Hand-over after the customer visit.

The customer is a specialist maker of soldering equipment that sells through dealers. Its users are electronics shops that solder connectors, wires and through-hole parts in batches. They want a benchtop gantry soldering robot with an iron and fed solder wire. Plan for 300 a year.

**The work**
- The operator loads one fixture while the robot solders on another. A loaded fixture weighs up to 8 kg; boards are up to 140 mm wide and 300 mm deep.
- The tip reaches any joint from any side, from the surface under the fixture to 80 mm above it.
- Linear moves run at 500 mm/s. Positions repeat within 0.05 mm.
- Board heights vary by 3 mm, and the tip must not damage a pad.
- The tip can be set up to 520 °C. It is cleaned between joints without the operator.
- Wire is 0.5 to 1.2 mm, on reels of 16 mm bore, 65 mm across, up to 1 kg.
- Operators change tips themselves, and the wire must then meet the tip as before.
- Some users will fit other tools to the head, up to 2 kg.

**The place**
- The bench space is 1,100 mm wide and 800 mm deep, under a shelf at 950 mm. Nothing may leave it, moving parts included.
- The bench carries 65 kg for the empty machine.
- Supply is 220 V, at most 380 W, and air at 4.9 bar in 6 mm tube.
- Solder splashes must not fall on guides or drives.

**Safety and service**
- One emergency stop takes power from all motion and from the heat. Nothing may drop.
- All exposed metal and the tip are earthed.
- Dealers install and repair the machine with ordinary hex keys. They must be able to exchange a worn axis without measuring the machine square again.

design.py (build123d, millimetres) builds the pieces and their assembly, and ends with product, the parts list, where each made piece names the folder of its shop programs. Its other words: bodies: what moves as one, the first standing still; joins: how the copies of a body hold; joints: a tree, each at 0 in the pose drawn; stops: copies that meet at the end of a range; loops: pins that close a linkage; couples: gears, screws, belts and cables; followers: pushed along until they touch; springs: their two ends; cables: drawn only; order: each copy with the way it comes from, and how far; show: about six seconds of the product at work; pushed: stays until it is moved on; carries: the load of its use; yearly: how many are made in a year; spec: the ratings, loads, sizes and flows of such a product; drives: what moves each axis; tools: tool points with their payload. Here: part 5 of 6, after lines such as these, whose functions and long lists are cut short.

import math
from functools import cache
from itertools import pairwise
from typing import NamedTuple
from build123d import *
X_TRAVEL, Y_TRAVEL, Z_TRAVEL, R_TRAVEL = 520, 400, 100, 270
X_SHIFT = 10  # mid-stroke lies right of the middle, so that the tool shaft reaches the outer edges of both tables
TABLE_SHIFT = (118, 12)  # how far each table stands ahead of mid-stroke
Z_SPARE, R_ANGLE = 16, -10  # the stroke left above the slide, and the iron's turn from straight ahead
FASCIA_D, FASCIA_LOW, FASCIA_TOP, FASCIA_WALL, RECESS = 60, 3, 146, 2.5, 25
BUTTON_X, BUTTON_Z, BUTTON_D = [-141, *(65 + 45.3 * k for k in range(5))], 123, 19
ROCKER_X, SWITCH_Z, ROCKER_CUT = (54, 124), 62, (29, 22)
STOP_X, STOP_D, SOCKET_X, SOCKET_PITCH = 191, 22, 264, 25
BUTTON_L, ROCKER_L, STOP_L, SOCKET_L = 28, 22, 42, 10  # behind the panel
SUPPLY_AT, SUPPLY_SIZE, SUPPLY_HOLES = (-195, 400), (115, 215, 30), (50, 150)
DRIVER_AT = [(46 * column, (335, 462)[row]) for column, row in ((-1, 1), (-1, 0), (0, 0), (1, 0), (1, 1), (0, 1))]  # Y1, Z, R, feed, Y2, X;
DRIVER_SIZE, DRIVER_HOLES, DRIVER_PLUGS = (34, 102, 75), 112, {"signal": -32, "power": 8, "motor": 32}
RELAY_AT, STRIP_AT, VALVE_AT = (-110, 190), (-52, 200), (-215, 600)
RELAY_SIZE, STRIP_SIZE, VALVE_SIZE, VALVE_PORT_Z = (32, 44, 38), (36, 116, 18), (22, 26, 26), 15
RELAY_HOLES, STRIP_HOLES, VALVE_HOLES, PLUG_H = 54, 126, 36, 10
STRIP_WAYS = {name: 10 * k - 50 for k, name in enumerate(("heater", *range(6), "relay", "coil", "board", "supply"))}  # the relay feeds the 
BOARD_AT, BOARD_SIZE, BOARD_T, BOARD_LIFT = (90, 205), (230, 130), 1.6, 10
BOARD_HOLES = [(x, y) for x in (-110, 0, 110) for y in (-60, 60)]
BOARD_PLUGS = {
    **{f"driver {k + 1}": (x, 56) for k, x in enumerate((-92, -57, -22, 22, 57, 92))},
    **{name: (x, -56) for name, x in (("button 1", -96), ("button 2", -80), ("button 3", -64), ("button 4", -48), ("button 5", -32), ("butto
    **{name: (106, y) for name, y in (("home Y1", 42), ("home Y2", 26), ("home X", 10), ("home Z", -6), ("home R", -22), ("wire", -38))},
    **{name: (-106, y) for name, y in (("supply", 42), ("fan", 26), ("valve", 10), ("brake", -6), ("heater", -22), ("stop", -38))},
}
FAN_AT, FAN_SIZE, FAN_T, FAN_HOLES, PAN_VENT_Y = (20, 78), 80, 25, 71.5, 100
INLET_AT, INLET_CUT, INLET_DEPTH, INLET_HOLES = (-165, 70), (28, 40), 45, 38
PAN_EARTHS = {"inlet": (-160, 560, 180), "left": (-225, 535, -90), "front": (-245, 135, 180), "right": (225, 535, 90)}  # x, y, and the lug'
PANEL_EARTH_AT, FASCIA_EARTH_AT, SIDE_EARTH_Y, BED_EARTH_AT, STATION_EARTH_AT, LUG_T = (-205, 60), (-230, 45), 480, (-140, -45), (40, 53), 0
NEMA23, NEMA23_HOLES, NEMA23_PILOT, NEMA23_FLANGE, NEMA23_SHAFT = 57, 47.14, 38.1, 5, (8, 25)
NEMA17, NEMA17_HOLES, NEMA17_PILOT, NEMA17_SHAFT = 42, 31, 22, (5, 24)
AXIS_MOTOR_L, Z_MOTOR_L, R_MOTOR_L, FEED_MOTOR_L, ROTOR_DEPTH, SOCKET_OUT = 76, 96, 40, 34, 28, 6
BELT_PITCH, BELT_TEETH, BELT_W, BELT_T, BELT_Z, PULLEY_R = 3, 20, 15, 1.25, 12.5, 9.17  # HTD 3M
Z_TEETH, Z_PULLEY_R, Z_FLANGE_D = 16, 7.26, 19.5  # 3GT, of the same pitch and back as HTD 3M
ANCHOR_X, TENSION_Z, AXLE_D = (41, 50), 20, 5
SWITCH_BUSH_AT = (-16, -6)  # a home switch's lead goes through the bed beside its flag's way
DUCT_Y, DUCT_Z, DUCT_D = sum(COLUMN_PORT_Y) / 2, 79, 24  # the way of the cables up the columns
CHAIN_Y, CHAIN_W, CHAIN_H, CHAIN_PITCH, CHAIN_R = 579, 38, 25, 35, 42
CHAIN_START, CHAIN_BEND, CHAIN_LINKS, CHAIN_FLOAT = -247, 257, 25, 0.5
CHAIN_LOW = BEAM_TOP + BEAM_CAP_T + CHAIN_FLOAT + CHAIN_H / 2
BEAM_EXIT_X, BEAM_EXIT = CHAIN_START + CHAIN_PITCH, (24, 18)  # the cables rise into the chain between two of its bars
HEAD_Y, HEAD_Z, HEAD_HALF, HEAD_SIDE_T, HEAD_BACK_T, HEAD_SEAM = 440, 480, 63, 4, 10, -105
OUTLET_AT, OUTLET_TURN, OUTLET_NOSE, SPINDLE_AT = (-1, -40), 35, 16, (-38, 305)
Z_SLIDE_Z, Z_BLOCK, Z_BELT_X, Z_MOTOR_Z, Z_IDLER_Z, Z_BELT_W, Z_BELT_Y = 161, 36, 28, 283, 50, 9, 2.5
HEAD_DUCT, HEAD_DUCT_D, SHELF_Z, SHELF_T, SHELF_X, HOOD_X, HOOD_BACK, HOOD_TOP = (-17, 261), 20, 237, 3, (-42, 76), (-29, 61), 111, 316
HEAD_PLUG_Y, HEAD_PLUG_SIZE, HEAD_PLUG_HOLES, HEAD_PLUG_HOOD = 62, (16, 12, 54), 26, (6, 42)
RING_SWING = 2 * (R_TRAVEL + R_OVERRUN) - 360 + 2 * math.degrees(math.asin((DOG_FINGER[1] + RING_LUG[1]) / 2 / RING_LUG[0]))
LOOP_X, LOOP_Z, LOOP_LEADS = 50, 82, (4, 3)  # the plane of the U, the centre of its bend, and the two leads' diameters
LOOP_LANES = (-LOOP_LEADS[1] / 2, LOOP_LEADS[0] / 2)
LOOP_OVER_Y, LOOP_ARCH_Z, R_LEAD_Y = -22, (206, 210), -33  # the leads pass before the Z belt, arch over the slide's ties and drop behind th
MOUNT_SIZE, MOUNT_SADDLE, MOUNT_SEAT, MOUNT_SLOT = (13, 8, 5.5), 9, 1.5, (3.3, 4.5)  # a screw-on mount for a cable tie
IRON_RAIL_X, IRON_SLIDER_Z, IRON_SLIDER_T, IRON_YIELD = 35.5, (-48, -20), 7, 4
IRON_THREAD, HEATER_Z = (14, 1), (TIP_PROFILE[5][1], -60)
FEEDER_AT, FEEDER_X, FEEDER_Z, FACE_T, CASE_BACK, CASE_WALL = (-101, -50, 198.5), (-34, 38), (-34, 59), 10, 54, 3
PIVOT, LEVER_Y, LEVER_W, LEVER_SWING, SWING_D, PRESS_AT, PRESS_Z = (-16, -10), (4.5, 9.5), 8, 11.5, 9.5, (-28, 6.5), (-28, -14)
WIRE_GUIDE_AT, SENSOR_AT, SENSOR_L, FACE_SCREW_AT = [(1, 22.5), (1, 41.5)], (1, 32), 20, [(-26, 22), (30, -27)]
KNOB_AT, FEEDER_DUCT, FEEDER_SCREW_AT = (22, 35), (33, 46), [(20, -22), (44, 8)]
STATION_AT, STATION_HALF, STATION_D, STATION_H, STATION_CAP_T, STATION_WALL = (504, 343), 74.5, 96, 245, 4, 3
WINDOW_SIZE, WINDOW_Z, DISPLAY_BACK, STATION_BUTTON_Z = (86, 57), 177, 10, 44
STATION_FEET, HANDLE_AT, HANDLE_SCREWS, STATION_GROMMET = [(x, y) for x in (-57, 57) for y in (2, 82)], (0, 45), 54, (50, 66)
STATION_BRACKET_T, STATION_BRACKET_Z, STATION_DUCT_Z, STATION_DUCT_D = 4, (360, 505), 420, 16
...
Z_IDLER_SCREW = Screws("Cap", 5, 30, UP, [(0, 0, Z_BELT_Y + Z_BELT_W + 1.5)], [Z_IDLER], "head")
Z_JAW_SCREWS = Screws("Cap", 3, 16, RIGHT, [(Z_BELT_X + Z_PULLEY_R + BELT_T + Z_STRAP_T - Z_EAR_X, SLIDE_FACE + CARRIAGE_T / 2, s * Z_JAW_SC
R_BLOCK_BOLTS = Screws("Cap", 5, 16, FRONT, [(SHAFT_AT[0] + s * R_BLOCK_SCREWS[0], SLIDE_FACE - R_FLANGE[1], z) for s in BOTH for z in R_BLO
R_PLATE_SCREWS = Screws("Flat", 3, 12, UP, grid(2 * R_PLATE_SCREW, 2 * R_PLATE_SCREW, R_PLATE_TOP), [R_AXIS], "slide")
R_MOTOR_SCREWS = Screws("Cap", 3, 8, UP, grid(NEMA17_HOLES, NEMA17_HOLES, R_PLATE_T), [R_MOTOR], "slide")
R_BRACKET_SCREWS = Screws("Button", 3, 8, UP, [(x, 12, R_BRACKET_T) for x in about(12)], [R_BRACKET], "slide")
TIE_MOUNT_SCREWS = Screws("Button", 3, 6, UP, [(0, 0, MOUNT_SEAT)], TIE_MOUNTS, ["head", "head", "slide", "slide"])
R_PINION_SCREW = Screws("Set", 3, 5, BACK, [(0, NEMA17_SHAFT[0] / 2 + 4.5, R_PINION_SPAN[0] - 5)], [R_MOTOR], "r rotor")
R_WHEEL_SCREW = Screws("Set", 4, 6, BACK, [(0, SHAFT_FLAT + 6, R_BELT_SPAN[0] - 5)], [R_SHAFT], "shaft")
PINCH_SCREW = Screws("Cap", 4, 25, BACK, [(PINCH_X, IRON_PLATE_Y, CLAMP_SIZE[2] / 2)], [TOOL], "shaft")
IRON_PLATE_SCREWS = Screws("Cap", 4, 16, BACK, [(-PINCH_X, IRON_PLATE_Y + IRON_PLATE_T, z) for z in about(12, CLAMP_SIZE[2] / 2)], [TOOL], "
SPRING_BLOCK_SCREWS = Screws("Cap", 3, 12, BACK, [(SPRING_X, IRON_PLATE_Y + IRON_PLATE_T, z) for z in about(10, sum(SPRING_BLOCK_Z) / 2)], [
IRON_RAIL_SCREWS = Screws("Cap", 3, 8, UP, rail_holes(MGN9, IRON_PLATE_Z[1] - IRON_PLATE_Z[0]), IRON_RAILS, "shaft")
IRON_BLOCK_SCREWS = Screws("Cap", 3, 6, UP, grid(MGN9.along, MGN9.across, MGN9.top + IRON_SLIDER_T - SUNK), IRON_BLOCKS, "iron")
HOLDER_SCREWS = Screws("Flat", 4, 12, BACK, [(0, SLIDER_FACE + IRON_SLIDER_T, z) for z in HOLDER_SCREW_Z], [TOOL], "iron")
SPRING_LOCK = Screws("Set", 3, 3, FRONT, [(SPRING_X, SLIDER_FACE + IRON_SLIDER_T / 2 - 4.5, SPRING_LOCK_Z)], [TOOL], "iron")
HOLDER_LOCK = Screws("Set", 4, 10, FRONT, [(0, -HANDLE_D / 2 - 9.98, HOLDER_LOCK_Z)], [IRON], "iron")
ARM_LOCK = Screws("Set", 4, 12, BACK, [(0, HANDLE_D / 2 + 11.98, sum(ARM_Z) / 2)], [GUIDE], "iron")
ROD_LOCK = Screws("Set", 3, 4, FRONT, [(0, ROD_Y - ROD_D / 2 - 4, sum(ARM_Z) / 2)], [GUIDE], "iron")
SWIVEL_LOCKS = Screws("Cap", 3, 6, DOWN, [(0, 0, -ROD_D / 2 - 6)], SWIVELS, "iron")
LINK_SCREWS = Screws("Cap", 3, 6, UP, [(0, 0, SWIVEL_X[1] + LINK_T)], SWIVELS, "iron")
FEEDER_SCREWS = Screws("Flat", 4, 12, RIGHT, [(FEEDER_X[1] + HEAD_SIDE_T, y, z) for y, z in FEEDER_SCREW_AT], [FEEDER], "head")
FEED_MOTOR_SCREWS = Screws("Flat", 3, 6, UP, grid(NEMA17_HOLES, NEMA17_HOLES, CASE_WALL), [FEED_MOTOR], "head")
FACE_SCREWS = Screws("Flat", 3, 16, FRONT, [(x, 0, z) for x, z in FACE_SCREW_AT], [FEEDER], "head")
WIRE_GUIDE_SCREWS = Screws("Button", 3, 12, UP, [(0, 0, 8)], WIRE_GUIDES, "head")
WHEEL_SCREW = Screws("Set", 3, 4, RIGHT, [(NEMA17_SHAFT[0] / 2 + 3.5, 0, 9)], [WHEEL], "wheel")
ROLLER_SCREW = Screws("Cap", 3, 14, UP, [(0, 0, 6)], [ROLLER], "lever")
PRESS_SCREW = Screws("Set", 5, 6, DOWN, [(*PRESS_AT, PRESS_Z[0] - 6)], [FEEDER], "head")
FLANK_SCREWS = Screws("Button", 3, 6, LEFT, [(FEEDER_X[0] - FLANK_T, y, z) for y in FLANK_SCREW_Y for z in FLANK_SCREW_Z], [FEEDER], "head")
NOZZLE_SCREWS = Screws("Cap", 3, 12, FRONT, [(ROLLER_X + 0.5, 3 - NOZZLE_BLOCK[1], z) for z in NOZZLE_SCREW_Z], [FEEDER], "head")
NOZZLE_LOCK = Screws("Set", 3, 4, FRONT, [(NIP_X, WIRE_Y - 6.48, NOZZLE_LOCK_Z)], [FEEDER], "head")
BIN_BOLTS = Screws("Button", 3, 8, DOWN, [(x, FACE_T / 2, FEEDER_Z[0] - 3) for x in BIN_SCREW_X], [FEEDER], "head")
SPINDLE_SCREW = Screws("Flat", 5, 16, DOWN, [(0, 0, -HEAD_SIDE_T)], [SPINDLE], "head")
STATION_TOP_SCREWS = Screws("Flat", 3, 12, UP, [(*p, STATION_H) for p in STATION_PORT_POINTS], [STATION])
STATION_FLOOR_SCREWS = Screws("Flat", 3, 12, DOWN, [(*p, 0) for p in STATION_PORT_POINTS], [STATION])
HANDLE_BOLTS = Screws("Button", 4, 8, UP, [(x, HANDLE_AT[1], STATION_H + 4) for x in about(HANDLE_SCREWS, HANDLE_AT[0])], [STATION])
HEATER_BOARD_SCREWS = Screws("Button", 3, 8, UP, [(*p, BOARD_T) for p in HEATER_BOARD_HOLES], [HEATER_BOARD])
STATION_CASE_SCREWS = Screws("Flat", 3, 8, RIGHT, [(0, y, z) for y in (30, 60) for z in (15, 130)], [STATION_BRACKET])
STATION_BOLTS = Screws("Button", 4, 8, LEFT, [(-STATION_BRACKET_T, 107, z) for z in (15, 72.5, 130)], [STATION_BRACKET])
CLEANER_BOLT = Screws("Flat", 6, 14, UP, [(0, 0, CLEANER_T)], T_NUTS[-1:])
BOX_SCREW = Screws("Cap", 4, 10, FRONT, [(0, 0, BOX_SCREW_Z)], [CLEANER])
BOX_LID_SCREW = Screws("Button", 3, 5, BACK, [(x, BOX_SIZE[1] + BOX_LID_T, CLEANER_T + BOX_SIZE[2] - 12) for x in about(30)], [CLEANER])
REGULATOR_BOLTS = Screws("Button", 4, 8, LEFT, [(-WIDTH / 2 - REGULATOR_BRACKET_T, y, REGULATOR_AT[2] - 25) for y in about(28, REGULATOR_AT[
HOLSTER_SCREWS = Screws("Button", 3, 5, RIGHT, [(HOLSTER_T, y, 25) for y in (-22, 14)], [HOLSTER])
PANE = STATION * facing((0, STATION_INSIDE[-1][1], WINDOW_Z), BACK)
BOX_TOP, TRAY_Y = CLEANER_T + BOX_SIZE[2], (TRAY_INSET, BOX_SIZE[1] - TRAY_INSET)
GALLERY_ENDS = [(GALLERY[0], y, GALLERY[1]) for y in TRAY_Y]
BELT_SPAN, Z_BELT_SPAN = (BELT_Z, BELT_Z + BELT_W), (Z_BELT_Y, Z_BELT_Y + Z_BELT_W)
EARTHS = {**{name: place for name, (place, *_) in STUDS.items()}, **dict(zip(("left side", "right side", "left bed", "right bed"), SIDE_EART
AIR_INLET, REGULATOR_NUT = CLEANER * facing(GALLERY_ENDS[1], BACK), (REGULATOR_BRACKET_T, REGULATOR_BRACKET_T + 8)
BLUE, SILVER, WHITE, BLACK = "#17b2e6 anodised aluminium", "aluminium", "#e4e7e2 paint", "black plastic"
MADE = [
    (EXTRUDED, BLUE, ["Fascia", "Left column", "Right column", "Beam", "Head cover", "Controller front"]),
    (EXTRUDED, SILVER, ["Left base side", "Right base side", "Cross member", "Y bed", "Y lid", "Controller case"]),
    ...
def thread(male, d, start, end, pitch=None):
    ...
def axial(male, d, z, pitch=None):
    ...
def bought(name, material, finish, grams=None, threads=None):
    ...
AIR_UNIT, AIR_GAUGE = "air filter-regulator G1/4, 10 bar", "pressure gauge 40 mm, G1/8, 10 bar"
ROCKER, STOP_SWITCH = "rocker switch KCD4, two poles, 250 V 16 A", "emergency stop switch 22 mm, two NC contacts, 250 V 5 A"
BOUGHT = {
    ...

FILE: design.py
    "Stop switch": bought(STOP_SWITCH, "PA6", BLACK, 35, axial(True, STOP_D, (0, -14), 1)), "Stop mushroom": bought(STOP_SWITCH, "PC", "#c0283c plastic"),
    "Stop nut": bought("panel nut M22x1", "PA6", BLACK, threads=axial(False, STOP_D, (-FASCIA_WALL, -FASCIA_WALL - 6), 1)),
    "Serial socket": bought("D-sub socket DE-9", "steel DC01", "dark grey paint", 8),
    "Lead connector": bought("angled bulkhead connector M12, plugged on both sides, K-coded, 4 poles and earth, 12 A", "brass C360", "chrome", 22, axial(True, 12, (0, -14), 1)),
    "Heater": bought("induction heater 150 W at 400 kHz, 9 ohm and 4.5 uH on its tip, with sprung type K thermocouple and thermal fuse", "stainless steel 304", "stainless steel", 18),
    "Tip": bought("soldering tip for an induction iron, 6 mm shank, copper under 0.3 mm of iron, chromed, with a tinned 1.2 mm point", "copper", "chrome"),
    "Transformer": bought("ferrite transformer ETD29, 400 kHz 200 W, 24 V, windings 1 + 1 to 2", "PBT-GF30", BLACK, 45),
    "Wire needle": bought("solder feed needle, bore 1.0 for 0.8 mm wire, with tube ferrule; one of a set with bores of 0.5 to 1.8", "stainless steel 304", "stainless steel"),
    "Shoulder screw": bought("shoulder screw 4 x 32, M3, with a locking patch", "stainless steel 304", "stainless steel", threads=axial(True, 3, (0, -5))),
    "Cover knob": bought("knob screw M3x6", "steel C45", "blackened steel", threads=axial(True, 3, (0, -6))),
    "Roller spacer": bought("spacer sleeve 3.2 x 5 x 6.5", "stainless steel 304", "stainless steel"),
    "Wire sensor": bought("diffuse optical sensor M6, 24 V, NPN, 10 mm range", "brass C360", BLACK, 4, axial(True, 6, (1.5, -FACE_T), 0.75)),
    "Display": bought("serial touch display 4.0 inch, picture 86 x 52, with cover glass, 5 V 1 W", "PC", "#46555a plastic", 60),
    "Strap handle": bought("strap handle, 54 centres", "stainless steel 304", "stainless steel"),
    "Jointed air nozzle": bought("ball-jointed air hose with a 3 mm nozzle and a sealed M8 stem", "acetal (POM)", "#2536b0 plastic", threads=[thread(True, 8, GALLERY_ENDS[0], (GALLERY[0], TRAY_Y[0] + 7, GALLERY[1]))]),
    "Air fitting": bought("push-in fitting M8 with its seal, for 6 mm tube", "brass C360", "chrome", threads=axial(True, 8, (0, -7))),
    "Regulator body": bought(AIR_UNIT, "aluminium A380", "#c5d2bd paint", 130, [
        *(thread(False, G_QUARTER, (0, s * (REGULATOR_BODY[1] / 2 + 2), AIR_PORT_Z), (0, s * (REGULATOR_BODY[1] / 2 - 8), AIR_PORT_Z), 1.337) for s in BOTH),
        thread(False, G_EIGHTH, (-REGULATOR_BODY[0] / 2 - 3, 0, GAUGE_Z), (5 - REGULATOR_BODY[0] / 2, 0, GAUGE_Z), 0.907), *axial(False, BOWL_D - 1, (-REGULATOR_BODY[2], 6 - REGULATOR_BODY[2]), 1),
        *axial(True, BONNET_D, (0, 12), 1.5), *axial(False, 24, (12, 2), 1.5),
    ]),
    "Regulator bonnet": bought("regulator bonnet with spring and knob", "acetal (POM)", "#23272e plastic", 35, axial(True, 24, (12, 4), 1.5)),
    "Regulator bowl": bought("filter bowl with drain, 10 bar", "PC", "clear", threads=axial(True, BOWL_D - 1, (-REGULATOR_BODY[2], 5 - REGULATOR_BODY[2]), 1)),
    "Gauge case": bought(AIR_GAUGE, "ABS", "#23272e plastic", 30, axial(True, G_EIGHTH, (-5, -11), 0.907)), "Gauge bezel": bought(AIR_GAUGE, "ABS", "chrome"),
    "Regulator nut": bought("panel nut M30x1.5", "acetal (POM)", "#23272e plastic", threads=axial(False, BONNET_D, REGULATOR_NUT, 1.5)),
    "Air elbow": bought("push-in elbow G1/4 for 6 mm tube", "brass C360", "dark grey paint", threads=axial(True, G_QUARTER, (0, -8), 1.337)),
    "Teach pendant": bought("teach pendant with a 2 m coiled cord, RS-232, 5 V 1 W", "ABS", "#3a434a plastic", 420),
}
PIECES = {name: {"folder": name.lower().replace(" ", "_"), "material": material, "finish": finish} for material, finish, names in MADE for name in names} | BOUGHT
PIECES["Iron handle"]["threads"] = axial(True, IRON_THREAD[0], (-83, -77), IRON_THREAD[1])
PIECES["Sleeve nut"]["threads"] = axial(False, IRON_THREAD[0], (-78, -83), IRON_THREAD[1])
PIECES["Spool spindle"]["threads"] = axial(True, 10, (99, 91))
PIECES["Spool collar"]["threads"] = axial(False, 10, (87, 104))


# ---------------------------------------------------------------- Bodies and joints
def one(*names):
    return [f"{name}-1" for name in names]


def some(name, *numbers):
    return [f"{name}-{n}" for n in numbers]


def first(name, count):
    return some(name, *range(1, count + 1))


def at(place, x=0, y=0, z=0):
    return tuple(round(c, 3) for c in (place * Pos(x, y, z)).position)


def toward(place, way=UP):
    return tuple(round(c, 5) for c in (place * Pos(way)).position - place.position)


AXES = ["y1", "y2", "x"]
LINK_NAMES = ["Fixed chain end-1", *first("Chain link", CHAIN_LINKS - 2), "Moving chain end-1"]
BODIES = {
    "frame": one("Left base side"),
    **{f"table {k}": [*some("Y block", 2 * k - 1, 2 * k), f"Saddle-{k}", f"Table-{k}"] for k in (1, 2)},
    "head": [
        *first("X block", 4), *first("Head bridge", 2), *some("Bumper", 9, 10), "Home switch-4", *first("Wire guide", 2), *first("Idler washer", 2),
        *one("X carriage", "Head back", "Left head side", "Right head side", "Head cover", "Head top cap", "Head bottom cap", "Chain shelf", "Motor hood", "Lead connector", "Thin nut", "Head socket", "Head plug"),
        *one("Z rail", "Z motor", "Z idler core", "Idler nut", "Z belt", "Head grommet", "Feeder case", "Feeder face", "Feeder cover", "Cover knob", "Feed motor", "Lever pivot"),
        *one("Lever spring", "Upper flank", "Lower flank", "Wire sensor", "Nozzle block", "Feed nozzle", "Chip bin", "Spool spindle", "Spool collar", "Feeder grommet"),
    ],
    "slide": [*first("Z block", 2), *first("Shaft bearing outer ring", 2), *first("Stop pin", 2), "Home switch-5", *one("Z slide", "Z belt jaw", "Z belt strap", "Z flag", "R block", "R plate", "Bearing wave washer", "Switch bracket", "R motor", "R belt")],
    "shaft": [*first("Shaft bearing inner ring", 2), *first("Iron rail", 2), *one("Tool shaft", "Shaft nut", "Shaft sleeve", "Shaft collar", "R wheel", "Stop dog", "Shaft clamp", "Tool key", "Iron plate", "Spring block", "Tip spring")],
    "iron": [*first("Iron block", 2), *first("Swivel", 2), *one("Iron slider", "Shoulder screw", "Iron holder", "Iron cord grip", "Iron handle", "Heater", "Tip", "Tip sleeve", "Sleeve nut", "Guide arm", "Drop rod", "Swivel link", "Wire needle")],
    "stop ring": one("Stop ring"),
    **{f"{axis} rotor": [f"Axis rotor-{k}", f"Axis pulley-{k}"] for k, axis in enumerate(AXES, 1)},
    **{f"{axis} idler": [f"Axis idler-{k}"] for k, axis in enumerate(AXES, 1)},
    "z rotor": one("Z rotor", "Z pulley"), "z idler": one("Z idler"), "r rotor": one("R rotor", "R pinion"), "wheel": one("Feed rotor", "Feed wheel"),
    "lever": one("Pressure lever", "Roller spacer", "Roller bearing inner ring"), "roller": one("Pressure roller", "Roller bearing outer ring"),
}

for k, carrier in enumerate(CARRIERS, 1):
    BODIES[carrier] += [f"Belt clamp-{k}", f"Belt jaw-{k}", f"Home flag-{k}"]
for k, body in enumerate(TIE_MOUNT_SCREWS.bodies, 1):
    BODIES[body] += [f"Tie mount-{k}", f"Cable tie-{k}"]
for name, body in [*zip(LINK_NAMES, LINK_BODIES), *(pair for s in Screws.patterns for pair in zip(s.names, s.bodies))]:
    if body != "frame":
        BODIES.setdefault(body, []).append(name)

GEAR_NUTS, BOARD_POSTS = len(GEAR_SCREWS.names), len(BOARD_HOLES)
PAN_NUTS, INLET_NUTS = first("Clinch nut", GEAR_NUTS), some("Clinch nut", GEAR_NUTS + 1, GEAR_NUTS + 2)
PAN_POSTS, CASE_POSTS = first("Standoff", BOARD_POSTS), first("Standoff", BOARD_POSTS + len(HEATER_BOARD_HOLES))[BOARD_POSTS:]
JOINS = [
    *([name, "Floor pan-1", "press"] for name in (*PAN_NUTS, *PAN_POSTS)),
    *([name, "Rear panel-1", "press"] for name in INLET_NUTS),
    *([f"Earth stud-{k}", piece, "press"] for k, (*_, piece) in enumerate(STUDS.values(), 1)),
    *([name, "Controller case-1", "press"] for name in CASE_POSTS),
    *([f"Idler axle-{k}", f"Idler fork-{k}", "press"] for k in (1, 2, 3)),
    *([name, "Fascia-1", "snap"] for name in first("Rocker switch", 2)),
    *([name, "Controller floor-1", "glue"] for name in first("Controller foot", 4)),
    [*one("Lever pivot", "Feeder face"), "press"], [*one("Gauge bezel", "Gauge case"), "press"], [*one("Shaft clamp", "Tool shaft"), "clamp"], [*one("Teach pendant", "Pendant holster"), "rests"],
    [*one("Roller bearing outer ring", "Pressure roller"), "glue"],
    *([name, "R block-1", "glue"] for name in first("Shaft bearing outer ring", 2)),  # retaining compound, which sets under the wave washer's load
    [*one("Display", "Controller front"), "glue"],  # double-sided tape round its rim
    [*one("Transformer", "Heater board"), "solder"], [*one("Dross cup", "Cleaner plate"), "rests"], [*one("Tool key", "Shaft clamp"), "press"],
    *([name, "R plate-1", "press"] for name in first("Stop pin", 2)),
    *([f"Cable tie-{k + 1}", f"Tie mount-{k + 1}", "tie"] for k in range(len(TIE_MOUNTS))),
    *([f"Frame dowel-{k}", piece, "press"] for k, piece in enumerate((*some("Cross member", 1, 1, 2, 2), *one("Left column", "Right column")), 1)),
    *([f"Bed dowel-{k}", piece, "press"] for k, piece in enumerate(some("Cross member", 1, 2, 1, 2), 1)),
    *([f"Column dowel-{k}", piece, "press"] for k, piece in enumerate(one("Left base side", "Left base side", "Right base side", "Right base side"), 1)),
]


def joint(name, kind, on, moves, place, axis=None, **more):
    return {"name": name, "type": kind, "on": on, "moves": moves, "at": at(place), "axis": axis or toward(place), **more}


def chain_bends(head_x):
    now, drawn = chain_slopes(chain_pins(head_x)), chain_slopes(PINS)
    return {f"chain {k + 1}": round(now[k] - now[k - 1] - drawn[k] + drawn[k - 1], 3) for k in CHAIN_JOINTS}


def link_range(k):
    slopes, most = chain_slopes(PINS), 2 * math.degrees(math.asin(CHAIN_PITCH / 2 / CHAIN_R))
    return [round(slopes[k - 1] - slopes[k] - 0.5, 1), round(slopes[k - 1] - slopes[k] + most + 0.5, 1)]


JOINTS = [
    *(joint(axis, "slide", "frame", carrier, block, BACK, range=list(about(Y_TRAVEL, shift))) for axis, carrier, block, shift in zip(AXES, CARRIERS, Y_BLOCKS[::2], TABLE_SHIFT)),
    joint("x", "slide", "frame", "head", X_RAILS[0], RIGHT, range=list(about(X_TRAVEL, X_SHIFT))),
    joint("z", "slide", "head", "slide", Z_RAIL, UP, range=[Z_SPARE - Z_TRAVEL, Z_SPARE]),
    joint("r", "hinge", "slide", "shaft", R_BEARINGS[0], range=list(about(2 * R_TRAVEL, -R_ANGLE))),
    joint("stop ring", "hinge", "slide", "stop ring", STOP_RING, range=[round(a, 2) for a in about(RING_SWING)]),
    joint("yield", "slide", "shaft", "iron", IRON_BLOCKS[0], UP, range=[0, IRON_YIELD]),
    joint("feed", "hinge", "head", "wheel", FEED_MOTOR),
    joint("lever", "hinge", "head", "lever", FEEDER * facing((PIVOT[0], LEVER_Y[0], PIVOT[1]), FRONT), range=[0, LEVER_SWING]),
    joint("roller", "hinge", "lever", "roller", ROLLER * Pos(0, 0, 4)),
    *(joint(f"{axis} rotor", "hinge", "frame", f"{axis} rotor", place) for axis, place in zip(AXES, MOTORS)),
    *(joint(f"{axis} idler", "hinge", "frame", f"{axis} idler", place * Pos(0, 0, TENSION_Z)) for axis, place in zip(AXES, IDLERS)),
    joint("z rotor", "hinge", "head", "z rotor", Z_MOTOR), joint("z idler", "hinge", "head", "z idler", Z_IDLER * Pos(0, 0, sum(Z_BELT_SPAN) / 2)), joint("r rotor", "hinge", "slide", "r rotor", R_MOTOR),
    *(joint(f"chain {k + 1}", "hinge", LINK_BODIES[k - 1], LINK_BODIES[k], LINKS[k], FRONT, range=link_range(k), limp=True) for k in CHAIN_JOINTS),
]
BELTS, AXIS_RATIO, Z_RATIO = ["Y belt-1", "Y belt-2", "X belt-1"], 360 / (BELT_TEETH * BELT_PITCH), 360 / (Z_TEETH * BELT_PITCH)
COUPLES = [
    *({"follows": f"{axis} rotor", "drive": axis, "ratio": AXIS_RATIO, "between": [f"Axis pulley-{k}", f"Belt clamp-{k}"], "belt": belt} for k, (axis, belt) in enumerate(zip(AXES, BELTS), 1)),
    *({"follows": f"{axis} idler", "drive": f"{axis} rotor", "between": [f"Axis idler-{k}", f"Axis pulley-{k}"], "belt": belt} for k, (axis, belt) in enumerate(zip(AXES, BELTS), 1)),
    {"follows": "z rotor", "drive": "z", "ratio": Z_RATIO, "between": one("Z pulley", "Z belt jaw"), "belt": "Z belt-1"},
    {"follows": "z idler", "drive": "z rotor", "between": one("Z idler", "Z pulley"), "belt": "Z belt-1"},
    {"follows": "r rotor", "drive": "r", "between": one("R pinion", "R wheel"), "belt": "R belt-1"},
    {"follows": "roller", "drive": "feed", "between": one("Pressure roller", "Feed wheel"), "friction": True},  # the wire lies between them in use
]
# Peak is the holding torque through the gearing; a stepper gives about half of it at speed.
# With payload and 3 m/s2, Y and X each ask 45 N and Z 64 N; Z's brake holds 131 N against 42 N of weight, and its belt bears 180 N.
DRIVES = [
    *({"joint": axis, "by": [f"Axis motor-{k}", f"Axis rotor-{k}"], "rated": 90, "peak": 180, "speed": 500} for k, axis in enumerate(AXES, 1)),
    {"joint": "z", "by": one("Z motor", "Z rotor"), "rated": 78, "peak": 157, "speed": 500, "brake": True},
    {"joint": "r", "by": one("R motor", "R rotor"), "rated": 0.7, "peak": 1.2, "speed": 600},
    {"joint": "feed", "by": one("Feed motor", "Feed rotor"), "rated": 0.2, "peak": 0.3, "speed": 220},
]


# ---------------------------------------------------------------- Order of assembly
# Set screws, and all screws in the head and the saddles, go in with medium thread locker; no join is listed for it
def put(names, way, travel):
    return {"put": [names] if isinstance(names, str) else names, "from": way, "travel": travel}


def wind(name):
    return {"put": [name], "in_place": "wound"}


def fasten(pattern, *frames):
    """Drives a pattern's screws: all of them, or those of the frames named."""
    chosen = [k for k in range(len(pattern.names)) if not frames or k // pattern.each in frames]
    ways = {toward(pattern.places[k]) for k in chosen}
    return [put([pattern.names[k] for k in chosen if toward(pattern.places[k]) == way], way, pattern.length + 12) for way in sorted(ways)]


def group(name, base, *steps):
    """What is built aside on a first piece."""
    return {"group": name, "steps": [{"put": [base] if isinstance(base, str) else base}, *flat(steps)]}


def fit(built, way, travel):
    return [built, put("@" + built["group"], way, travel)]


def flat(steps):
    return [step for entry in steps for step in (flat(entry) if isinstance(entry, (list, tuple)) else [entry])]


def earth(name):
    """Presses a stud through its wall, and clamps the lug on it."""
    n, place = list(STUDS).index(name) + 1, EARTHS[name]
    return [put(f"Earth stud-{n}", toward(place, DOWN), 15), put(f"Earth lug-{n}", toward(place), 15), put(f"Earth nut-{n}", toward(place), 15)]


def belt_drive(k):
    """Motor, idler, switch and belt of Y1, Y2 or X."""
    n, up, down = k + 1, toward(MOTORS[k]), toward(MOTORS[k], DOWN)
    bumpers = range(2 * k, 2 * k + (4 if AXES[k] == "x" else 2))
    motor_set = group(f"{AXES[k]} motor", [f"Axis motor-{n}", f"Axis rotor-{n}"], put(f"Axis pulley-{n}", up, 30), fasten(PULLEY_SCREWS, k))
    fork = group(f"{AXES[k]} fork", f"Idler fork-{n}", put([f"Axis idler-{n}", f"Axis idler core-{n}"], toward(MOTORS[k], LEFT), 30), put(f"Idler axle-{n}", up, 35))
    clamp = group(f"{AXES[k]} clamp", f"Belt clamp-{n}", put(f"Belt jaw-{n}", toward(MOTORS[k], FRONT), 10), fasten(JAW_SCREWS, k))
    return [
        fit(motor_set, down, 110), fasten(MOTOR_SCREWS, k), fit(fork, up, 50), fasten(FORK_SCREWS, k), put(f"Fork anchor-{n}", up, 50), fasten(ANCHOR_SCREWS, k), fasten(TENSION_SCREWS, k),
        put([f"Home switch-{n}", f"Switch grommet-{n}"], up, 40), fasten(SWITCH_SCREWS, k), put(some("Bumper", *(b + 1 for b in bumpers)), up, 30), fasten(BUMPER_SCREWS, *bumpers), fit(clamp, up, 50), wind(BELTS[k]),
    ]


def carriage(k, name):
    up = toward(MOTORS[k])
    return [fit(group(f"{AXES[k]} carriage", name, put(f"Home flag-{k + 1}", toward(MOTORS[k], DOWN), 10), fasten(FLAG_BOLTS, k)), up, 60), fasten(CLAMP_SCREWS, k)]


def y_unit(k):
    n = k + 1
    return group(
        f"Y unit {n}", f"Y bed-{n}", put(f"Earth lug-{len(STUDS) + 2 + n}", DOWN, 15), fasten(EARTH_SCREWS, 2 + k), put(f"Y rail-{n}", UP, 40), fasten(Y_RAIL_SCREWS, k), put(some("Y block", 2 * n - 1, 2 * n), FRONT, 350), belt_drive(k), carriage(k, f"Saddle-{n}"), fasten(Y_BLOCK_SCREWS, k),
        put(f"Y lid-{n}", UP, 30), put(f"Y end plate-{2 * n - 1}", BACK, 20), put(f"Y end plate-{2 * n}", FRONT, 20), [fasten(screws, k) for screws in Y_END_SCREWS],
    )


def cross_member(n):
    return group(f"cross member {n}", f"Cross member-{n}", put(f"Frame dowel-{2 * n - 1}", LEFT, 15), put(f"Frame dowel-{2 * n}", RIGHT, 15), put(some("Bed dowel", n, n + 2), UP, 15))


FLOOR = group(
    "floor", "Floor pan-1", put([*PAN_NUTS, *PAN_POSTS], DOWN, 20), [earth(name) for name in PAN_EARTHS],
    put([*one("Power supply", "Stop relay", "Terminal strip", "Air valve", "Motion board"), *first("Stepper driver", 6)], UP, 40), fasten(SUPPLY_SCREWS), fasten(GEAR_SCREWS), fasten(BOARD_SCREWS),
)
BEAM = group(
    "beam", "Beam-1", put(first("X rail", 2), FRONT, 40), fasten(X_RAIL_SCREWS), put(first("X block", 4), LEFT, 420), belt_drive(2), put("Motor hatch-1", BACK, 20), fasten(HATCH_BOLTS), carriage(2, "X carriage-1"), fasten(X_BLOCK_SCREWS),
    *({"put": [f"Beam grommet-{n}"], "path": [[0, 0, 20], [40 * s, 0, 0]]} for n, s in enumerate(BOTH, 1)), put("Chain grommet-1", UP, 15), put("Chain strip-1", UP, 15), fasten(CHAIN_STRIP_SCREWS),
    put(first("Cover block", 2), FRONT, 40), fasten(COVER_BLOCK_SCREWS), put("Beam cover-1", FRONT, 20), fasten(COVER_SCREWS), put("Beam end plate-1", LEFT, 20), put("Beam end plate-2", RIGHT, 20), fasten(BEAM_END_SCREWS),
)
R_UNIT = group(
    "R unit", "R block-1", put(some("Shaft bearing outer ring", 1) + some("Shaft bearing inner ring", 1), UP, 85), put("Tool shaft-1", DOWN, 120), put("Shaft sleeve-1", UP, 110),
    put(some("Shaft bearing outer ring", 2) + some("Shaft bearing inner ring", 2), UP, 50), put("Bearing wave washer-1", UP, 45), fit(group("R plate", "R plate-1", put(first("Stop pin", 2), UP, 15)), UP, 45), fasten(R_PLATE_SCREWS),
    put(one("Shaft collar", "Stop ring"), UP, 45), put("Stop dog-1", UP, 35), put("R wheel-1", UP, 35), fasten(R_WHEEL_SCREW), put("Shaft nut-1", UP, 20),
    fit(group("R motor", one("R motor", "R rotor"), put("R pinion-1", UP, 25), fasten(R_PINION_SCREW)), DOWN, 80), wind("R belt-1"), fasten(R_MOTOR_SCREWS),  # the belt goes over the flanges with the motor slid in
    fit(group("R switch", "Switch bracket-1", put(["Home switch-5", *some("Tie mount", 3, 4)], FRONT, 15), fasten(SWITCH_SCREWS, 4), fasten(TIE_MOUNT_SCREWS, 2, 3)), BACK, 40), fasten(R_BRACKET_SCREWS),
)
HEAD_UNIT = group(
    "head", "Head back-1", put("Head grommet-1", FRONT, 20), put(first("Head bridge", 2), BACK, 20), fasten(BRIDGE_FRONT_SCREWS), put("Z rail-1", FRONT, 30), fasten(Z_RAIL_SCREWS), put(first("Z block", 2), UP, 230),
    put([*some("Bumper", 9, 10), "Home switch-4", *first("Tie mount", 2)], FRONT, 30), fasten(BUMPER_SCREWS, 8, 9), fasten(SWITCH_SCREWS, 3), fasten(TIE_MOUNT_SCREWS, 0, 1),
    fit(group("Z motor", one("Z motor", "Z rotor"), put("Z pulley-1", FRONT, 30), fasten(Z_PULLEY_SCREW)), BACK, 40), fasten(Z_MOTOR_SCREWS),
    put("Idler washer-1", FRONT, 30), put(one("Z idler", "Z idler core"), FRONT, 30), fasten(Z_IDLER_SCREW), put("Idler washer-2", BACK, 20), put("Idler nut-1", BACK, 20),
    fit(group("Z slide", "Z slide-1", put("Z flag-1", BACK, 10), fasten(FLAG_BOLTS, 3)), FRONT, 30), fasten(Z_BLOCK_SCREWS), put("Z belt jaw-1", FRONT, 40), wind("Z belt-1"), put("Z belt strap-1", RIGHT, 30), fasten(Z_JAW_SCREWS),
    fit(R_UNIT, FRONT, 30), fasten(R_BLOCK_BOLTS), put("Chain shelf-1", BACK, 110), fasten(SHELF_SCREWS), put(one("Head socket", "Head plug"), UP, 40), fasten(HEAD_PLUG_SCREWS),
    {"put": first("Cable tie", len(TIE_MOUNTS)), "in_place": "tied"},
)
FEEDER_FACE = group(
    "feeder face", "Feeder face-1", put("Lever pivot-1", FRONT, 15), put("Pressure lever-1", BACK, 15), put("Lever spring-1", DOWN, 25), fasten(PRESS_SCREW), put("Roller spacer-1", FRONT, 15),
    put([*first("Wire guide", 2), "Nozzle block-1"], FRONT, 20), put("Wire sensor-1", BACK, 20), fasten(WIRE_GUIDE_SCREWS), fasten(NOZZLE_SCREWS),
)
FEEDER_UNIT = group(
    "feeder", "Feeder case-1", put(one("Feed motor", "Feed rotor"), BACK, 70), fasten(FEED_MOTOR_SCREWS), fit(FEEDER_FACE, FRONT, 30), fasten(FACE_SCREWS), put("Feed wheel-1", FRONT, 20), fasten(WHEEL_SCREW),
    group("roller", "Pressure roller-1", put(one("Roller bearing outer ring", "Roller bearing inner ring"), FRONT, 10)), {"put": ["@roller"], "path": [[-0.9, 0, 0], [0, -15, 0]]}, fasten(ROLLER_SCREW),
    put(one("Upper flank", "Lower flank"), LEFT, 15), fasten(FLANK_SCREWS),
    put("Chip bin-1", FRONT, 20), fasten(BIN_BOLTS), put("Feed nozzle-1", DOWN, 45), fasten(NOZZLE_LOCK), put("Feeder cover-1", BACK, 50), put("Cover knob-1", UP, 15),
)
LEFT_SIDE = group("left side", "Left head side-1", put("Feeder grommet-1", RIGHT, 15), fit(FEEDER_UNIT, LEFT, 20), fasten(FEEDER_SCREWS), put("Spool spindle-1", LEFT, 20), fasten(SPINDLE_SCREW), put("Spool collar-1", LEFT, 25))
IRON_UNIT = group(
    "iron", "Iron handle-1", put("Heater-1", DOWN, 30), put("Tip-1", DOWN, 35), put("Tip sleeve-1", DOWN, 70), put("Sleeve nut-1", DOWN, 75), put("Guide arm-1", UP, 65), fasten(ARM_LOCK),
)
WIRE_ARM = group(
    "wire arm", "Drop rod-1", put("Swivel-1", DOWN, 20), fasten(SWIVEL_LOCKS, 0), put("Swivel link-1", toward(GUIDE, RIGHT), 15), put("Swivel-2", toward(GUIDE, LEFT), 25),
    fasten(LINK_SCREWS), put("Wire needle-1", toward(NEEDLE), 50), fasten(SWIVEL_LOCKS, 1),
)
AHEAD = toward(TOOL, FRONT)
TOOL_UNIT = group(
    "tool", "Iron plate-1", put(first("Iron rail", 2), AHEAD, 20), fasten(IRON_RAIL_SCREWS), put(first("Iron block", 2), DOWN, 45),
    fit(group("clamp", "Shaft clamp-1", put("Tool key-1", toward(TOOL, BACK), 20)), AHEAD, 20), put("Spring block-1", AHEAD, 20), fasten(IRON_PLATE_SCREWS), fasten(SPRING_BLOCK_SCREWS),
    fit(group("slider", "Iron slider-1", put("Iron holder-1", AHEAD, 15), fasten(HOLDER_SCREWS), put("Iron cord grip-1", UP, 15)), AHEAD, 40), fasten(IRON_BLOCK_SCREWS), put("Tip spring-1", AHEAD, 50), put("Shoulder screw-1", UP, 45), fasten(SPRING_LOCK),
)
PANEL = group(
    "panel", "Fascia-1", put(first("Push button", len(BUTTON_X)), FRONT, 40), put(first("Button nut", len(BUTTON_X)), BACK, 65), put([*first("Rocker switch", 2), *first("Rocker paddle", 2)], FRONT, 55),
    put(one("Stop switch", "Stop mushroom"), FRONT, 75), put("Stop nut-1", BACK, 50), put("Serial socket-1", FRONT, 45), fasten(SOCKET_SCREWS), put(first("Socket nut", 2), BACK, 40), earth("fascia"),
)
REAR_UNIT = group(
    "rear", "Rear panel-1", earth("panel"), put([*INLET_NUTS, "Fan-1"], FRONT, 50), fasten(FAN_SCREWS), put(first("Fan nut", 4), FRONT, 20), put("Mains inlet-1", BACK, 55), fasten(INLET_SCREWS),
    put(first("Rear grommet", 2), BACK, 10), put("Pendant connector-1", BACK, 25), put("Thin nut-2", FRONT, 20),
)
CONTROLLER_FRONT = group(
    "controller front", "Controller front-1", put("Display-1", BACK, 20), put(f"Push button-{len(BUTTONS)}", FRONT, 40), put(f"Button nut-{len(BUTTONS)}", BACK, 35),
)
CONTROLLER = group(
    "controller", "Controller case-1", put(CASE_POSTS, BACK, 20), earth("controller"), fit(group("heater board", "Heater board-1", put("Transformer-1", FRONT, 15)), FRONT, 100), fasten(HEATER_BOARD_SCREWS), put("Controller bracket-1", RIGHT, 15), fasten(STATION_CASE_SCREWS),
    put("Controller floor-1", DOWN, 15), fit(CONTROLLER_FRONT, FRONT, 40), fasten(STATION_FLOOR_SCREWS), put(first("Controller foot", 4), DOWN, 15),
)
CONTROLLER_LID = group(
    "controller lid", "Controller top-1", put(one("Strap handle", "Lead grommet"), UP, 15), fasten(HANDLE_BOLTS),
)
CLEANER_UNIT = group(
    "cleaner", "Cleaner plate-1", put("Jointed air nozzle-1", FRONT, 50), put("Air fitting-1", BACK, 20), put("Dross cup-1", UP, 30), put("Catch box-1", UP, 30), fasten(BOX_SCREW), put("Catch box lid-1", UP, 20), fasten(BOX_LID_SCREW),
)
AIR_SET = group(
    "regulator", "Regulator body-1", put("Regulator bonnet-1", UP, 20), put("Regulator bowl-1", DOWN, 20), put(one("Gauge case", "Gauge bezel"), LEFT, 20), put("Air elbow-1", FRONT, 20), put("Air elbow-2", BACK, 20),
)

ORDER = flat([
    {"put": one("Right base side")}, [fit(cross_member(n), LEFT, 40) for n in (1, 2)], fasten(CROSS_BOLTS[1]), put("Left base side-1", LEFT, 50), fasten(CROSS_BOLTS[0]), put(first("T-nut", len(T_NUTS)), BACK, 400),
    put(some("Earth lug", len(STUDS) + 1, len(STUDS) + 2), UP, 15), fasten(EARTH_SCREWS, 0, 1), fit(FLOOR, DOWN, 120), fasten(PAN_SCREWS), put(first("Foot", 4), DOWN, 25), fasten(FOOT_SCREWS),
    [[fit(y_unit(k), UP, 90), fasten(BED_BOLTS, k)] for k in (0, 1)],
    put(some("Column dowel", 1, 2), LEFT, 15), put(some("Column dowel", 3, 4), RIGHT, 15), put("Left column-1", LEFT, 30), put("Right column-1", RIGHT, 30), [fasten(bolts) for bolts in COLUMN_BOLTS], put("Duct sleeve-1", RIGHT, 45), put("Duct sleeve-2", LEFT, 45),
    put(some("Frame dowel", 5, 6), UP, 15), fit(BEAM, UP, 40), fasten(BEAM_BOLTS), put(first("Beam cap", 2), UP, 15), fasten(BEAM_CAP_BOLTS),
    fit(HEAD_UNIT, FRONT, 130), fasten(BRIDGE_BACK_SCREWS),
    put(LINK_NAMES[0], UP, 30), fasten(CHAIN_FOOT_SCREWS), [{"put": [name], "in_place": "opened"} for name in LINK_NAMES[1:]], fasten(CHAIN_HEAD_SCREWS), put("Motor hood-1", UP, 100), fasten(HOOD_SCREWS),
    fit(LEFT_SIDE, LEFT, 40), fasten(HEAD_SIDE_SCREWS[0]), put("Right head side-1", RIGHT, 20), fasten(HEAD_SIDE_SCREWS[1]), put("Head cover-1", FRONT, 30), put("Head bottom cap-1", DOWN, 60), fasten(HEAD_FLOOR_SCREWS),
    fit(group("top cap", "Head top cap-1", put("Lead connector-1", UP, 25), put("Thin nut-1", DOWN, 20)), UP, 30), fasten(HEAD_TOP_SCREWS),
    fit(TOOL_UNIT, DOWN, 35), fasten(PINCH_SCREW), fit(IRON_UNIT, DOWN, 55), fasten(HOLDER_LOCK), fit(WIRE_ARM, DOWN, 45), fasten(ROD_LOCK),
    fit(PANEL, FRONT, 40), put("Left fascia cap-1", LEFT, 20), put("Right fascia cap-1", RIGHT, 20), [fasten(screws) for screws in (*FASCIA_SCREWS, *CAP_SCREWS)],
    fit(REAR_UNIT, BACK, 60), fasten(REAR_SCREWS), put(first("Table", 2), UP, 30), fasten(TABLE_SCREWS),
    fit(CONTROLLER, LEFT, 30), fasten(STATION_BOLTS), put("Controller grommet-1", LEFT, 15), fit(CONTROLLER_LID, UP, 15), fasten(STATION_TOP_SCREWS),
    {"put": ["Middle deck-1", *first("Side deck", 2)], "path": [[0, 0, 6], [0, -660, 0]]}, fasten(DECK_SCREWS),  # when all is wired; they come off the same way
    fit(CLEANER_UNIT, UP, 50), fasten(CLEANER_BOLT),
    put("Regulator bracket-1", LEFT, 30), fasten(REGULATOR_BOLTS), fit(AIR_SET, DOWN, 115), put("Regulator nut-1", UP, 75),
    put("Pendant holster-1", RIGHT, 20), fasten(HOLSTER_SCREWS), put("Teach pendant-1", UP, 200),
])


# ---------------------------------------------------------------- Cables and tubes
def stations(stops):
    """Points in order; a body's name among them says what carries those that follow."""
    body, found = "frame", []
    for stop in stops:
        if isinstance(stop, str):
            body = stop
        else:
            found.append((body, Vector(stop)))
    return found


def cable(d, finish, through):
    return {"d": d, "finish": finish, "through": [[body, [round(c, 2) for c in point], [round(c, 3) for c in way.normalized()]] for body, point, way in through]}


def bends(d, stops):
    """Straight runs from corner to corner, each corner rounded."""
    points = stations(stops)
    through = [(*points[0], points[1][1] - points[0][1])]
    for (_, a), (body, b), (_, c) in zip(points, points[1:], points[2:]):
        reach = min(4 * d * max(math.tan(math.radians((b - a).get_angle(c - b)) / 2), 0.3), (b - through[-1][1]).length - 0.5, (c - b).length / (1.05 if c is points[-1][1] else 2))
        through += [(body, b - (b - a).normalized() * reach, b - a), (body, b + (c - b).normalized() * reach, c - b)]
    return [*through, (*points[-1], points[-1][1] - points[-2][1])]


def curve(stops):
    """A free curve through the points."""
    points = stations(stops)
    legs = [(b - a).normalized() for (_, a), (_, b) in pairwise(points)]
    return [(body, point, a + b) for (body, point), a, b in zip(points, [legs[0], *legs], [*legs, legs[-1]])]


def laid(d, finish, *stops):
    return cable(d, finish, bends(d, stops))


def board_plug(name, height):
    x, y, z = at(BOARD, *BOARD_PLUGS[name], BOARD_T)
    return [(x, y, z), (x, y, height)]


def heater_plug(name, out=25):
    return [at(HEATER_BOARD, *HEATER_BOARD_PLUGS[name], BOARD_T + z) for z in (0, out)]


def driver_plug(k, name):
    return [at(PAN * Pos(*DRIVER_AT[k]), 4, DRIVER_PLUGS[name], DRIVER_SIZE[2] + PLUG_H + z) for z in (0, 21)]


def strip_way(name, height=62):
    x, y, z = at(PAN * Pos(*STRIP_AT), 0, STRIP_WAYS[name], STRIP_SIZE[2] - 6)
    return [(x, y, z), (x, y, height)]


def supply_way(n, height=62):
    x, y, z = at(PAN * Pos(*SUPPLY_AT), 10 * n - 50, 8 - SUPPLY_SIZE[1] / 2, SUPPLY_SIZE[2] - 12)
    return [(x, y, z), (x, y, height)]


def relay_tab(x, y):
    return [at(PAN * Pos(*RELAY_AT), x, y, RELAY_SIZE[2] + z) for z in (0, 22)]


def lug(name, run=14):
    return [at(EARTHS[name], 0, -16 - y, 2) for y in (0, run)]


def back(stops):
    return stops[::-1]


LOW, TRUNK_Y, RISER_X, LANE = 47, 567, COLUMNS[0].position.X, 4.6  # under the cross members; behind the rear one; up the left column; from cable to cable
GREY, JET, RED, EARTH_WIRE = "grey rubber", "black rubber", "red plastic", "#7fa82b plastic"
HEAD_DUCT_Z = HEAD_Z + HEAD_DUCT[1]


def from_driver(k):
    """Over the drivers to one side, and down beside them."""
    (x, y, _), top = plug = driver_plug(k, "motor")
    aisle, behind = ((-97, 12), (-76, 12), (-83, 19), (-90, 26), (76, 12), (83, 19))[k]
    return [*plug, (x, y + behind + 12, top[2]), (aisle, y + behind + 12, top[2]), (aisle, y + behind + 12, LOW)]


def to_driver(k, name, aside):
    """Along the drivers' tops from the front, to one side of their plugs."""
    (x, y, _), top = plug = driver_plug(k, name)
    lane = x + aside * (8 if y < 400 else 14)
    return [*[(lane, 280, top[2]), (lane, y - 16, top[2])] * (y > 320), *back(plug)]


def from_board(name):
    x, y = BOARD_PLUGS[name]
    plug = board_plug(name, LOW)
    return [*plug, (240 + y / 10, plug[1][1], LOW)] if x > 0 else [*plug, (-29, plug[1][1], LOW), (-29 + y / 10, 270, LOW), (-112 + y / 3, 270, LOW), (-112 + y / 3, 320, LOW)]


def pair(name, side):
    return [(x + side * (k > 1), y + 1.25 * side, z) for k, (x, y, z) in enumerate(from_board(name))]


def up_column(start, lane, top):
    a, b = (LANE * c for c in lane)
    return [*start, (start[-1][0], TRUNK_Y + a, LOW + b), (-235, TRUNK_Y + a, LOW + b), (-280, DUCT_Y + a, DUCT_Z + b), (RISER_X + b, DUCT_Y + a, DUCT_Z + b), (RISER_X + b, DUCT_Y + a, top)]


def in_chain(lane):
    return [(body, Vector(at(link, CHAIN_PITCH / 2, lane[0] * LANE, -lane[1] * LANE)), Vector(toward(link, RIGHT))) for body, link in zip(LINK_BODIES, LINKS)]


def off_chain(lane, *stops):
    a, b = (LANE * c for c in lane)
    z = PINS[-1][1] + b
    return ["head", (PINS[-1][0] + 10, CHAIN_Y + a, z), (HEAD_DUCT[0] - max(a, -12), CHAIN_Y + a, z), *stops]


def plug_face(lane, y):
    """Where a lane of the chain meets the back of the head's plug, or leaves the front of its socket."""
    return HEAD_DUCT[0] - LANE * lane[0], HEAD_Y + HEAD_PLUG_Y + y, PINS[-1][1] + LANE * lane[1]


def through_duct(across, up):
    x, z = HEAD_DUCT[0] - LANE * across, HEAD_DUCT_Z + LANE * up
    return [(x, HEAD_Y + 22, z), (x, HEAD_Y - 20, z)]


def to_head(d, start, lane, *end, onward=()):
    """Two cables: from the base through the chain to the head's plug, and on from its socket."""
    a, b = (LANE * c for c in lane)
    y = CHAIN_Y + a
    rise = [*up_column(start, lane, 545), (-300, y, 596 + b), (BEAM_EXIT_X - 15 + b, y, 596 + b), (BEAM_EXIT_X + 5 + b, y, CHAIN_LOW - b), (BEAM_EXIT_X + 35, y, CHAIN_LOW - b)]
    loom = cable(d, JET, [*bends(d, rise), *in_chain(lane)[2:], *bends(d, off_chain(lane, plug_face(lane, HEAD_PLUG_HOOD[1])))])
    return loom, cable(d, JET, [*bends(d, ["head", *(plug_face(lane, -HEAD_PLUG_SIZE[1] / 2 - y) for y in (0, 14)), *end]), *onward])


def to_slide(k, start, lane, *end):
    """A high-flex lead to the Z slide: down the back plate under two ties, round the free U, and up under two ties on the switch bracket."""
    d, duct = LOOP_LEADS[k], through_duct(*lane)
    upper, fixed, moving, last = (Vector(at(mount, LOOP_LANES[k], 0, MOUNT_SIZE[2] + d / 2)) for mount in TIE_MOUNTS)
    over = [(x, HEAD_Y + LOOP_OVER_Y, duct[0][2]) for x in (duct[0][0], upper.X)]
    centre, radius = Vector(fixed.X, (fixed.Y + moving.Y) / 2, HEAD_Z + LOOP_Z), Vector(0, (fixed.Y - moving.Y) / 2, 0)
    # Nothing holds the U between the two lower ties: it sinks and rises with the slide, and keeps its length
    loop = [("head", centre + radius.rotate(Axis.X, -a), Vector(DOWN).rotate(Axis.X, -a)) for a in range(0, 181, 45)]
    arch = [(x, y, HEAD_Z + LOOP_ARCH_Z[k]) for x, y, _ in (last, end[0])]
    onward = [("head", fixed, Vector(DOWN)), *loop, ("slide", moving, Vector(UP)), *bends(d, ["slide", last, *arch, *end])]
    return to_head(d, start, lane, duct[0], *over, upper + (0, 0, MOUNT_SIZE[1]), upper, onward=onward)


def to_controller(d, finish, start, lane, end):
    z = STATION_DUCT_Z + 6 * (lane[1] + 1.4)
    rise = up_column(start, lane, z)
    return laid(d, finish, *rise, (-382, rise[-1][1], z), *end)


def onto_heater_board(name):
    plug = heater_plug(name, 50)
    return [(-382, plug[1][1], STATION_DUCT_Z), *back(plug)]


def to_y_motor(k, driver):
    x, y, z = at(MOTORS[k], NEMA23 / 2 + SOCKET_OUT / 2, 0, 3.5 - AXIS_MOTOR_L)
    start = from_driver(driver)
    return laid(5, JET, *start[:-1], (*start[-1][:2], 32), (x, 548, 32), (x, y, 32), (x, y, z))


def coil():
    """The pendant's cord, a quarter turn from point to point."""
    steps, rise = 4 * COIL_TURNS, (COIL_Z[1] - COIL_Z[0]) / COIL_TURNS / (2 * math.pi)
    turns = [(math.cos(k * math.pi / 2), math.sin(k * math.pi / 2), k * math.pi / 2) for k in range(steps + 1)]
    return [("frame", Vector(COIL_AT[0] + COIL_R * c, COIL_AT[1] + COIL_R * s, COIL_Z[0] + rise * a), Vector(-COIL_R * s, COIL_R * c, rise)) for c, s, a in turns]


def switch_lead(k):
    return [at(SWITCHES[k], -3.5, -4, 11), at(SWITCHES[k], *SWITCH_BUSH_AT, 11)]


def to_y_switch(k):
    lead, plug = switch_lead(k), board_plug(f"home Y{k + 1}", 85 + 8 * k)
    return laid(3, GREY, *lead, (*lead[1][:2], plug[1][2]), *back(plug))


def to_panel(d, plug, terminal):
    (x, y, z), pin = terminal, board_plug(plug, LOW)
    return laid(d, GREY, *pin, (pin[1][0], 115, LOW), (x, 71, LOW), (x, 71, z), terminal)


def rocker_tab(k, x):
    tab = at(ROCKERS[k], x, -5, -ROCKER_L)
    return [tab, (tab[0], tab[1] + 18, tab[2] - 2), (tab[0], 115, LOW)]


STOP_TABS = [[at(STOP, x, -9.5, 6 - STOP_L), (STOP_X + x, 61, 38), (STOP_X + x, 118, 38)] for x in (-4, 4)]
INLET_TABS = [at(INLET, x, 0, -INLET_DEPTH) for x in (-7, 7)]
X_SOCKET, X_SENSOR = at(MOTORS[2], NEMA23 / 2 + SOCKET_OUT - 2.5, 0, 12.5 - AXIS_MOTOR_L), switch_lead(2)
R_SOCKET = at(R_MOTOR, NEMA17 / 2 + SOCKET_OUT, 0, 6 - R_MOTOR_L)
FEEDER_WAY = at(FEEDER, FEEDER_X[1], *FEEDER_DUCT)
LEAD_OUT, LEAD_LANE = at(STATION, *STATION_GROMMET, STATION_H), (-2.2, 0)
VALVE_PORTS = [at(PAN * Pos(*VALVE_AT), s * (VALVE_SIZE[0] / 2 + 1), 0, VALVE_PORT_Z) for s in BOTH]

CABLES = [
    # Mains and earth
    laid(6, JET, INLET_TABS[0], (-172, 605, 70), (-172, 575, 55), (-125, 520, 55), (-125, 260, 70), (-60, 135, 55), *back(rocker_tab(0, -7))),
    laid(6, JET, *rocker_tab(0, 7), (-50, 125, 40), (-150, 140, 62), (-235, 160, 85), *back(supply_way(1, 85))),
    laid(3, EARTH_WIRE, INLET_TABS[1], (-158, 605, 70), *back(lug("inlet", 22))),
    laid(3, EARTH_WIRE, *lug("left"), (-250, 575, 23), (-240, 650, 23), (PANEL_EARTH_AT[0], 668, 26), lug("panel")[0]),
    laid(3, EARTH_WIRE, *lug("left"), (-262, 530, 31), *back(lug("left side", 16))),
    laid(3, EARTH_WIRE, *lug("right"), (262, 530, 31), *back(lug("right side", 16))),
    laid(3, EARTH_WIRE, *lug("left"), (-255, 520, 60), (-235, 490, 115), *back(lug("left bed", 16))),
    laid(3, EARTH_WIRE, *lug("right"), (255, 520, 60), (150, 515, 105), *back(lug("right bed", 16))),
    laid(3, EARTH_WIRE, *lug("front"), (-245, 270, 56), *back(supply_way(3, 56))),
    laid(3, EARTH_WIRE, *lug("front"), (-235, 160, 42), (-200, 125, 42), (-195, 50, 42), *back(lug("fascia", 16))),
    to_controller(3, EARTH_WIRE, [*lug("right"), (251, 550, 36)], (-0.7, -1.75), [(-382, 552, 400), (-432, 552, 396), *back(lug("controller", 18))]),
    laid(2, EARTH_WIRE, *lug("controller"), (-424, 560, 396), (-420, 556, 526), heater_plug("iron", 14)[1]),
    # 24 V
    laid(6, JET, *supply_way(8, 66), *back(strip_way("supply", 66))),
    laid(4, JET, *strip_way("board", 70), *back(board_plug("supply", 70))),
    laid(4, JET, *supply_way(9, 77), *back(relay_tab(-8, 14))),
    laid(4, JET, *relay_tab(8, 14), *back(strip_way("relay", 77))),
    *(laid(4, JET, *strip_way(k, 123), *to_driver(k, "power", -1)) for k in range(6)),
    laid(4, JET, *strip_way("heater", 55), (0, 128, 52), *back(rocker_tab(1, -7))),
    to_controller(4, JET, [*rocker_tab(1, 7), (245, 125, LOW), (255, 300, LOW)], (0, -1), onto_heater_board("supply")),
    # Stop circuit
    laid(3, GREY, *STOP_TABS[0], (-60, 118, 42), (-102, 140, 77), *back(relay_tab(8, -14))),
    laid(3, GREY, *relay_tab(-8, -14), *back(strip_way("coil", 77))),
    laid(3, GREY, *STOP_TABS[1], (20, 125, 55), *back(board_plug("stop", 55))),
    laid(3, GREY, *STOP_TABS[1], (20, 121, 60), *back(strip_way(1, 60))),
    # Signals in the base
    *(laid(4, GREY, *board_plug(f"driver {k + 1}", 112), *to_driver(k, "signal", 1)) for k in range(6)),
    *(to_panel(3, f"button {k + 1}", at(button, 0, 0, -BUTTON_L)) for k, button in enumerate(BUTTONS[:-1])),
    laid(4, GREY, *board_plug("socket", 52), (SOCKET_X - 10, 125, 52), (SOCKET_X - 10, 80, 52), (SOCKET_X, 55, SWITCH_Z), at(SOCKET, 0, 0, -SOCKET_L)),
    *(laid(1.6, core, *pair("fan", s), (-103 + s, 540, LOW), (-60, 667 + s, LOW), at(FAN, -FAN_SIZE / 2, LOW - FAN_AT[1], 11.5 - s)) for s, core in zip(BOTH, (JET, RED))),
    *(laid(1.6, core, *pair("valve", s), (-109 + s, 520, 56), (-180, 600 + 2 * s, 56), at(PAN * Pos(*VALVE_AT), 9.8, 2 * s, 39)) for s, core in zip(BOTH, (JET, RED))),
    to_controller(3, JET, from_board("heater"), (0.7, -1.75), onto_heater_board("enable")),
    # Y and X
    to_y_motor(0, 0), to_y_motor(1, 4), to_y_switch(0), to_y_switch(1),
    laid(5, JET, *from_driver(5), (215, 545, LOW), (275, DUCT_Y, DUCT_Z), (-RISER_X, DUCT_Y, DUCT_Z), (-RISER_X, DUCT_Y, 532), (X_SOCKET[0], 590, 532), (X_SOCKET[0], 590, X_SOCKET[2]), X_SOCKET),
    laid(3, GREY, *up_column(from_board("home X"), (1, -1), 560), (X_SENSOR[1][0], 600, 560), (X_SENSOR[1][0], 580, X_SENSOR[1][2]), *back(X_SENSOR)),
    # Through the chain
    *to_head(5, from_driver(1), (0, 0), (10, 474, 725), (Z_BELT_X, 500, 725), at(Z_MOTOR, NEMA23 / 2 + SOCKET_OUT / 2, 0, 12.5 - Z_MOTOR_L)),
    *to_head(3, from_board("brake"), (1, 1), (-21.6, 480, 763), at(Z_MOTOR, 0, -NEMA23 / 2, -30)),
    *to_slide(0, from_driver(2), (-1, 0), (R_SOCKET[0], HEAD_Y + R_LEAD_Y, R_SOCKET[2]), R_SOCKET),
    *to_slide(1, from_board("home R"), (-1, 1), at(SWITCHES[4], 0, -12, 1.5)),
    *to_head(3, from_board("home Z"), (0, 1), *through_duct(0, 1), (-36, 412, 766), (-36, 438, 750), at(SWITCHES[3], -3.5, 0, 2)),
    *to_head(4, from_driver(3), (1, 0), *through_duct(1, 0), (-45, FEEDER_WAY[1] + 2, FEEDER_WAY[2]), (-85, FEEDER_WAY[1] + 2, FEEDER_WAY[2]), (-101, 431, FEEDER_WAY[2]), at(FEED_MOTOR, NEMA17 / 2 + SOCKET_OUT, 0, 6 - FEED_MOTOR_L)),
    *to_head(3, from_board("wire"), (-1, -1), *through_duct(0.3, -1.1), (-45, FEEDER_WAY[1] - 2, FEEDER_WAY[2]), (-80, FEEDER_WAY[1] - 2, FEEDER_WAY[2]), (-100, 424, 711), at(SENSOR, 0, 0, -SENSOR_L)),
    # Temperature controller and iron
    laid(3, GREY, *heater_plug("display", 40), at(PANE, 0, 0, DISPLAY_BACK + 15), at(PANE, 0, 0, DISPLAY_BACK)),
    laid(3, GREY, *heater_plug("button", 30), at(BUTTONS[-1], 0, 0, -BUTTON_L - 15), at(BUTTONS[-1], 0, 0, -BUTTON_L)),
    cable(5, JET, [
        *bends(5, [*heater_plug("iron", 10)[1:], *heater_plug("iron", 34)[1:], (*LEAD_OUT[:2], 562), LEAD_OUT]), *curve([(-387, 570, 602), (-374, 570, 632), (-336, 569, 652), (-277, 569, 647)])[1:], *in_chain(LEAD_LANE),
        *bends(5, off_chain(LEAD_LANE, (-5, 545, PINS[-1][1]), (-5, 490, PINS[-1][1]), *through_duct(-0.85, -1), (-1, 400, 755), at(OUTLET, 0, 0, -14))),
    ]),
    # Its bow toward the front is the slack for Z's stroke and for three quarters of a turn round the shaft
    cable(5, JET, curve([
        "head", at(OUTLET, -OUTLET_NOSE, 0, 6), at(OUTLET, -OUTLET_NOSE - 8, 0, 6.3), (-48, 366, 819), (-65, 350, 812), (-69, 342, 790), (-74, 324, 699), (-89, 276, 579), (-101, 240, 512), (-99, 240, 482),
        (-80, 270, 469), (-54, 312, 461), "iron", at(IRON, -3, -5, 16), at(IRON, 0, 0, -4), at(IRON, 0, 0, HEATER_Z[1]),
    ])),
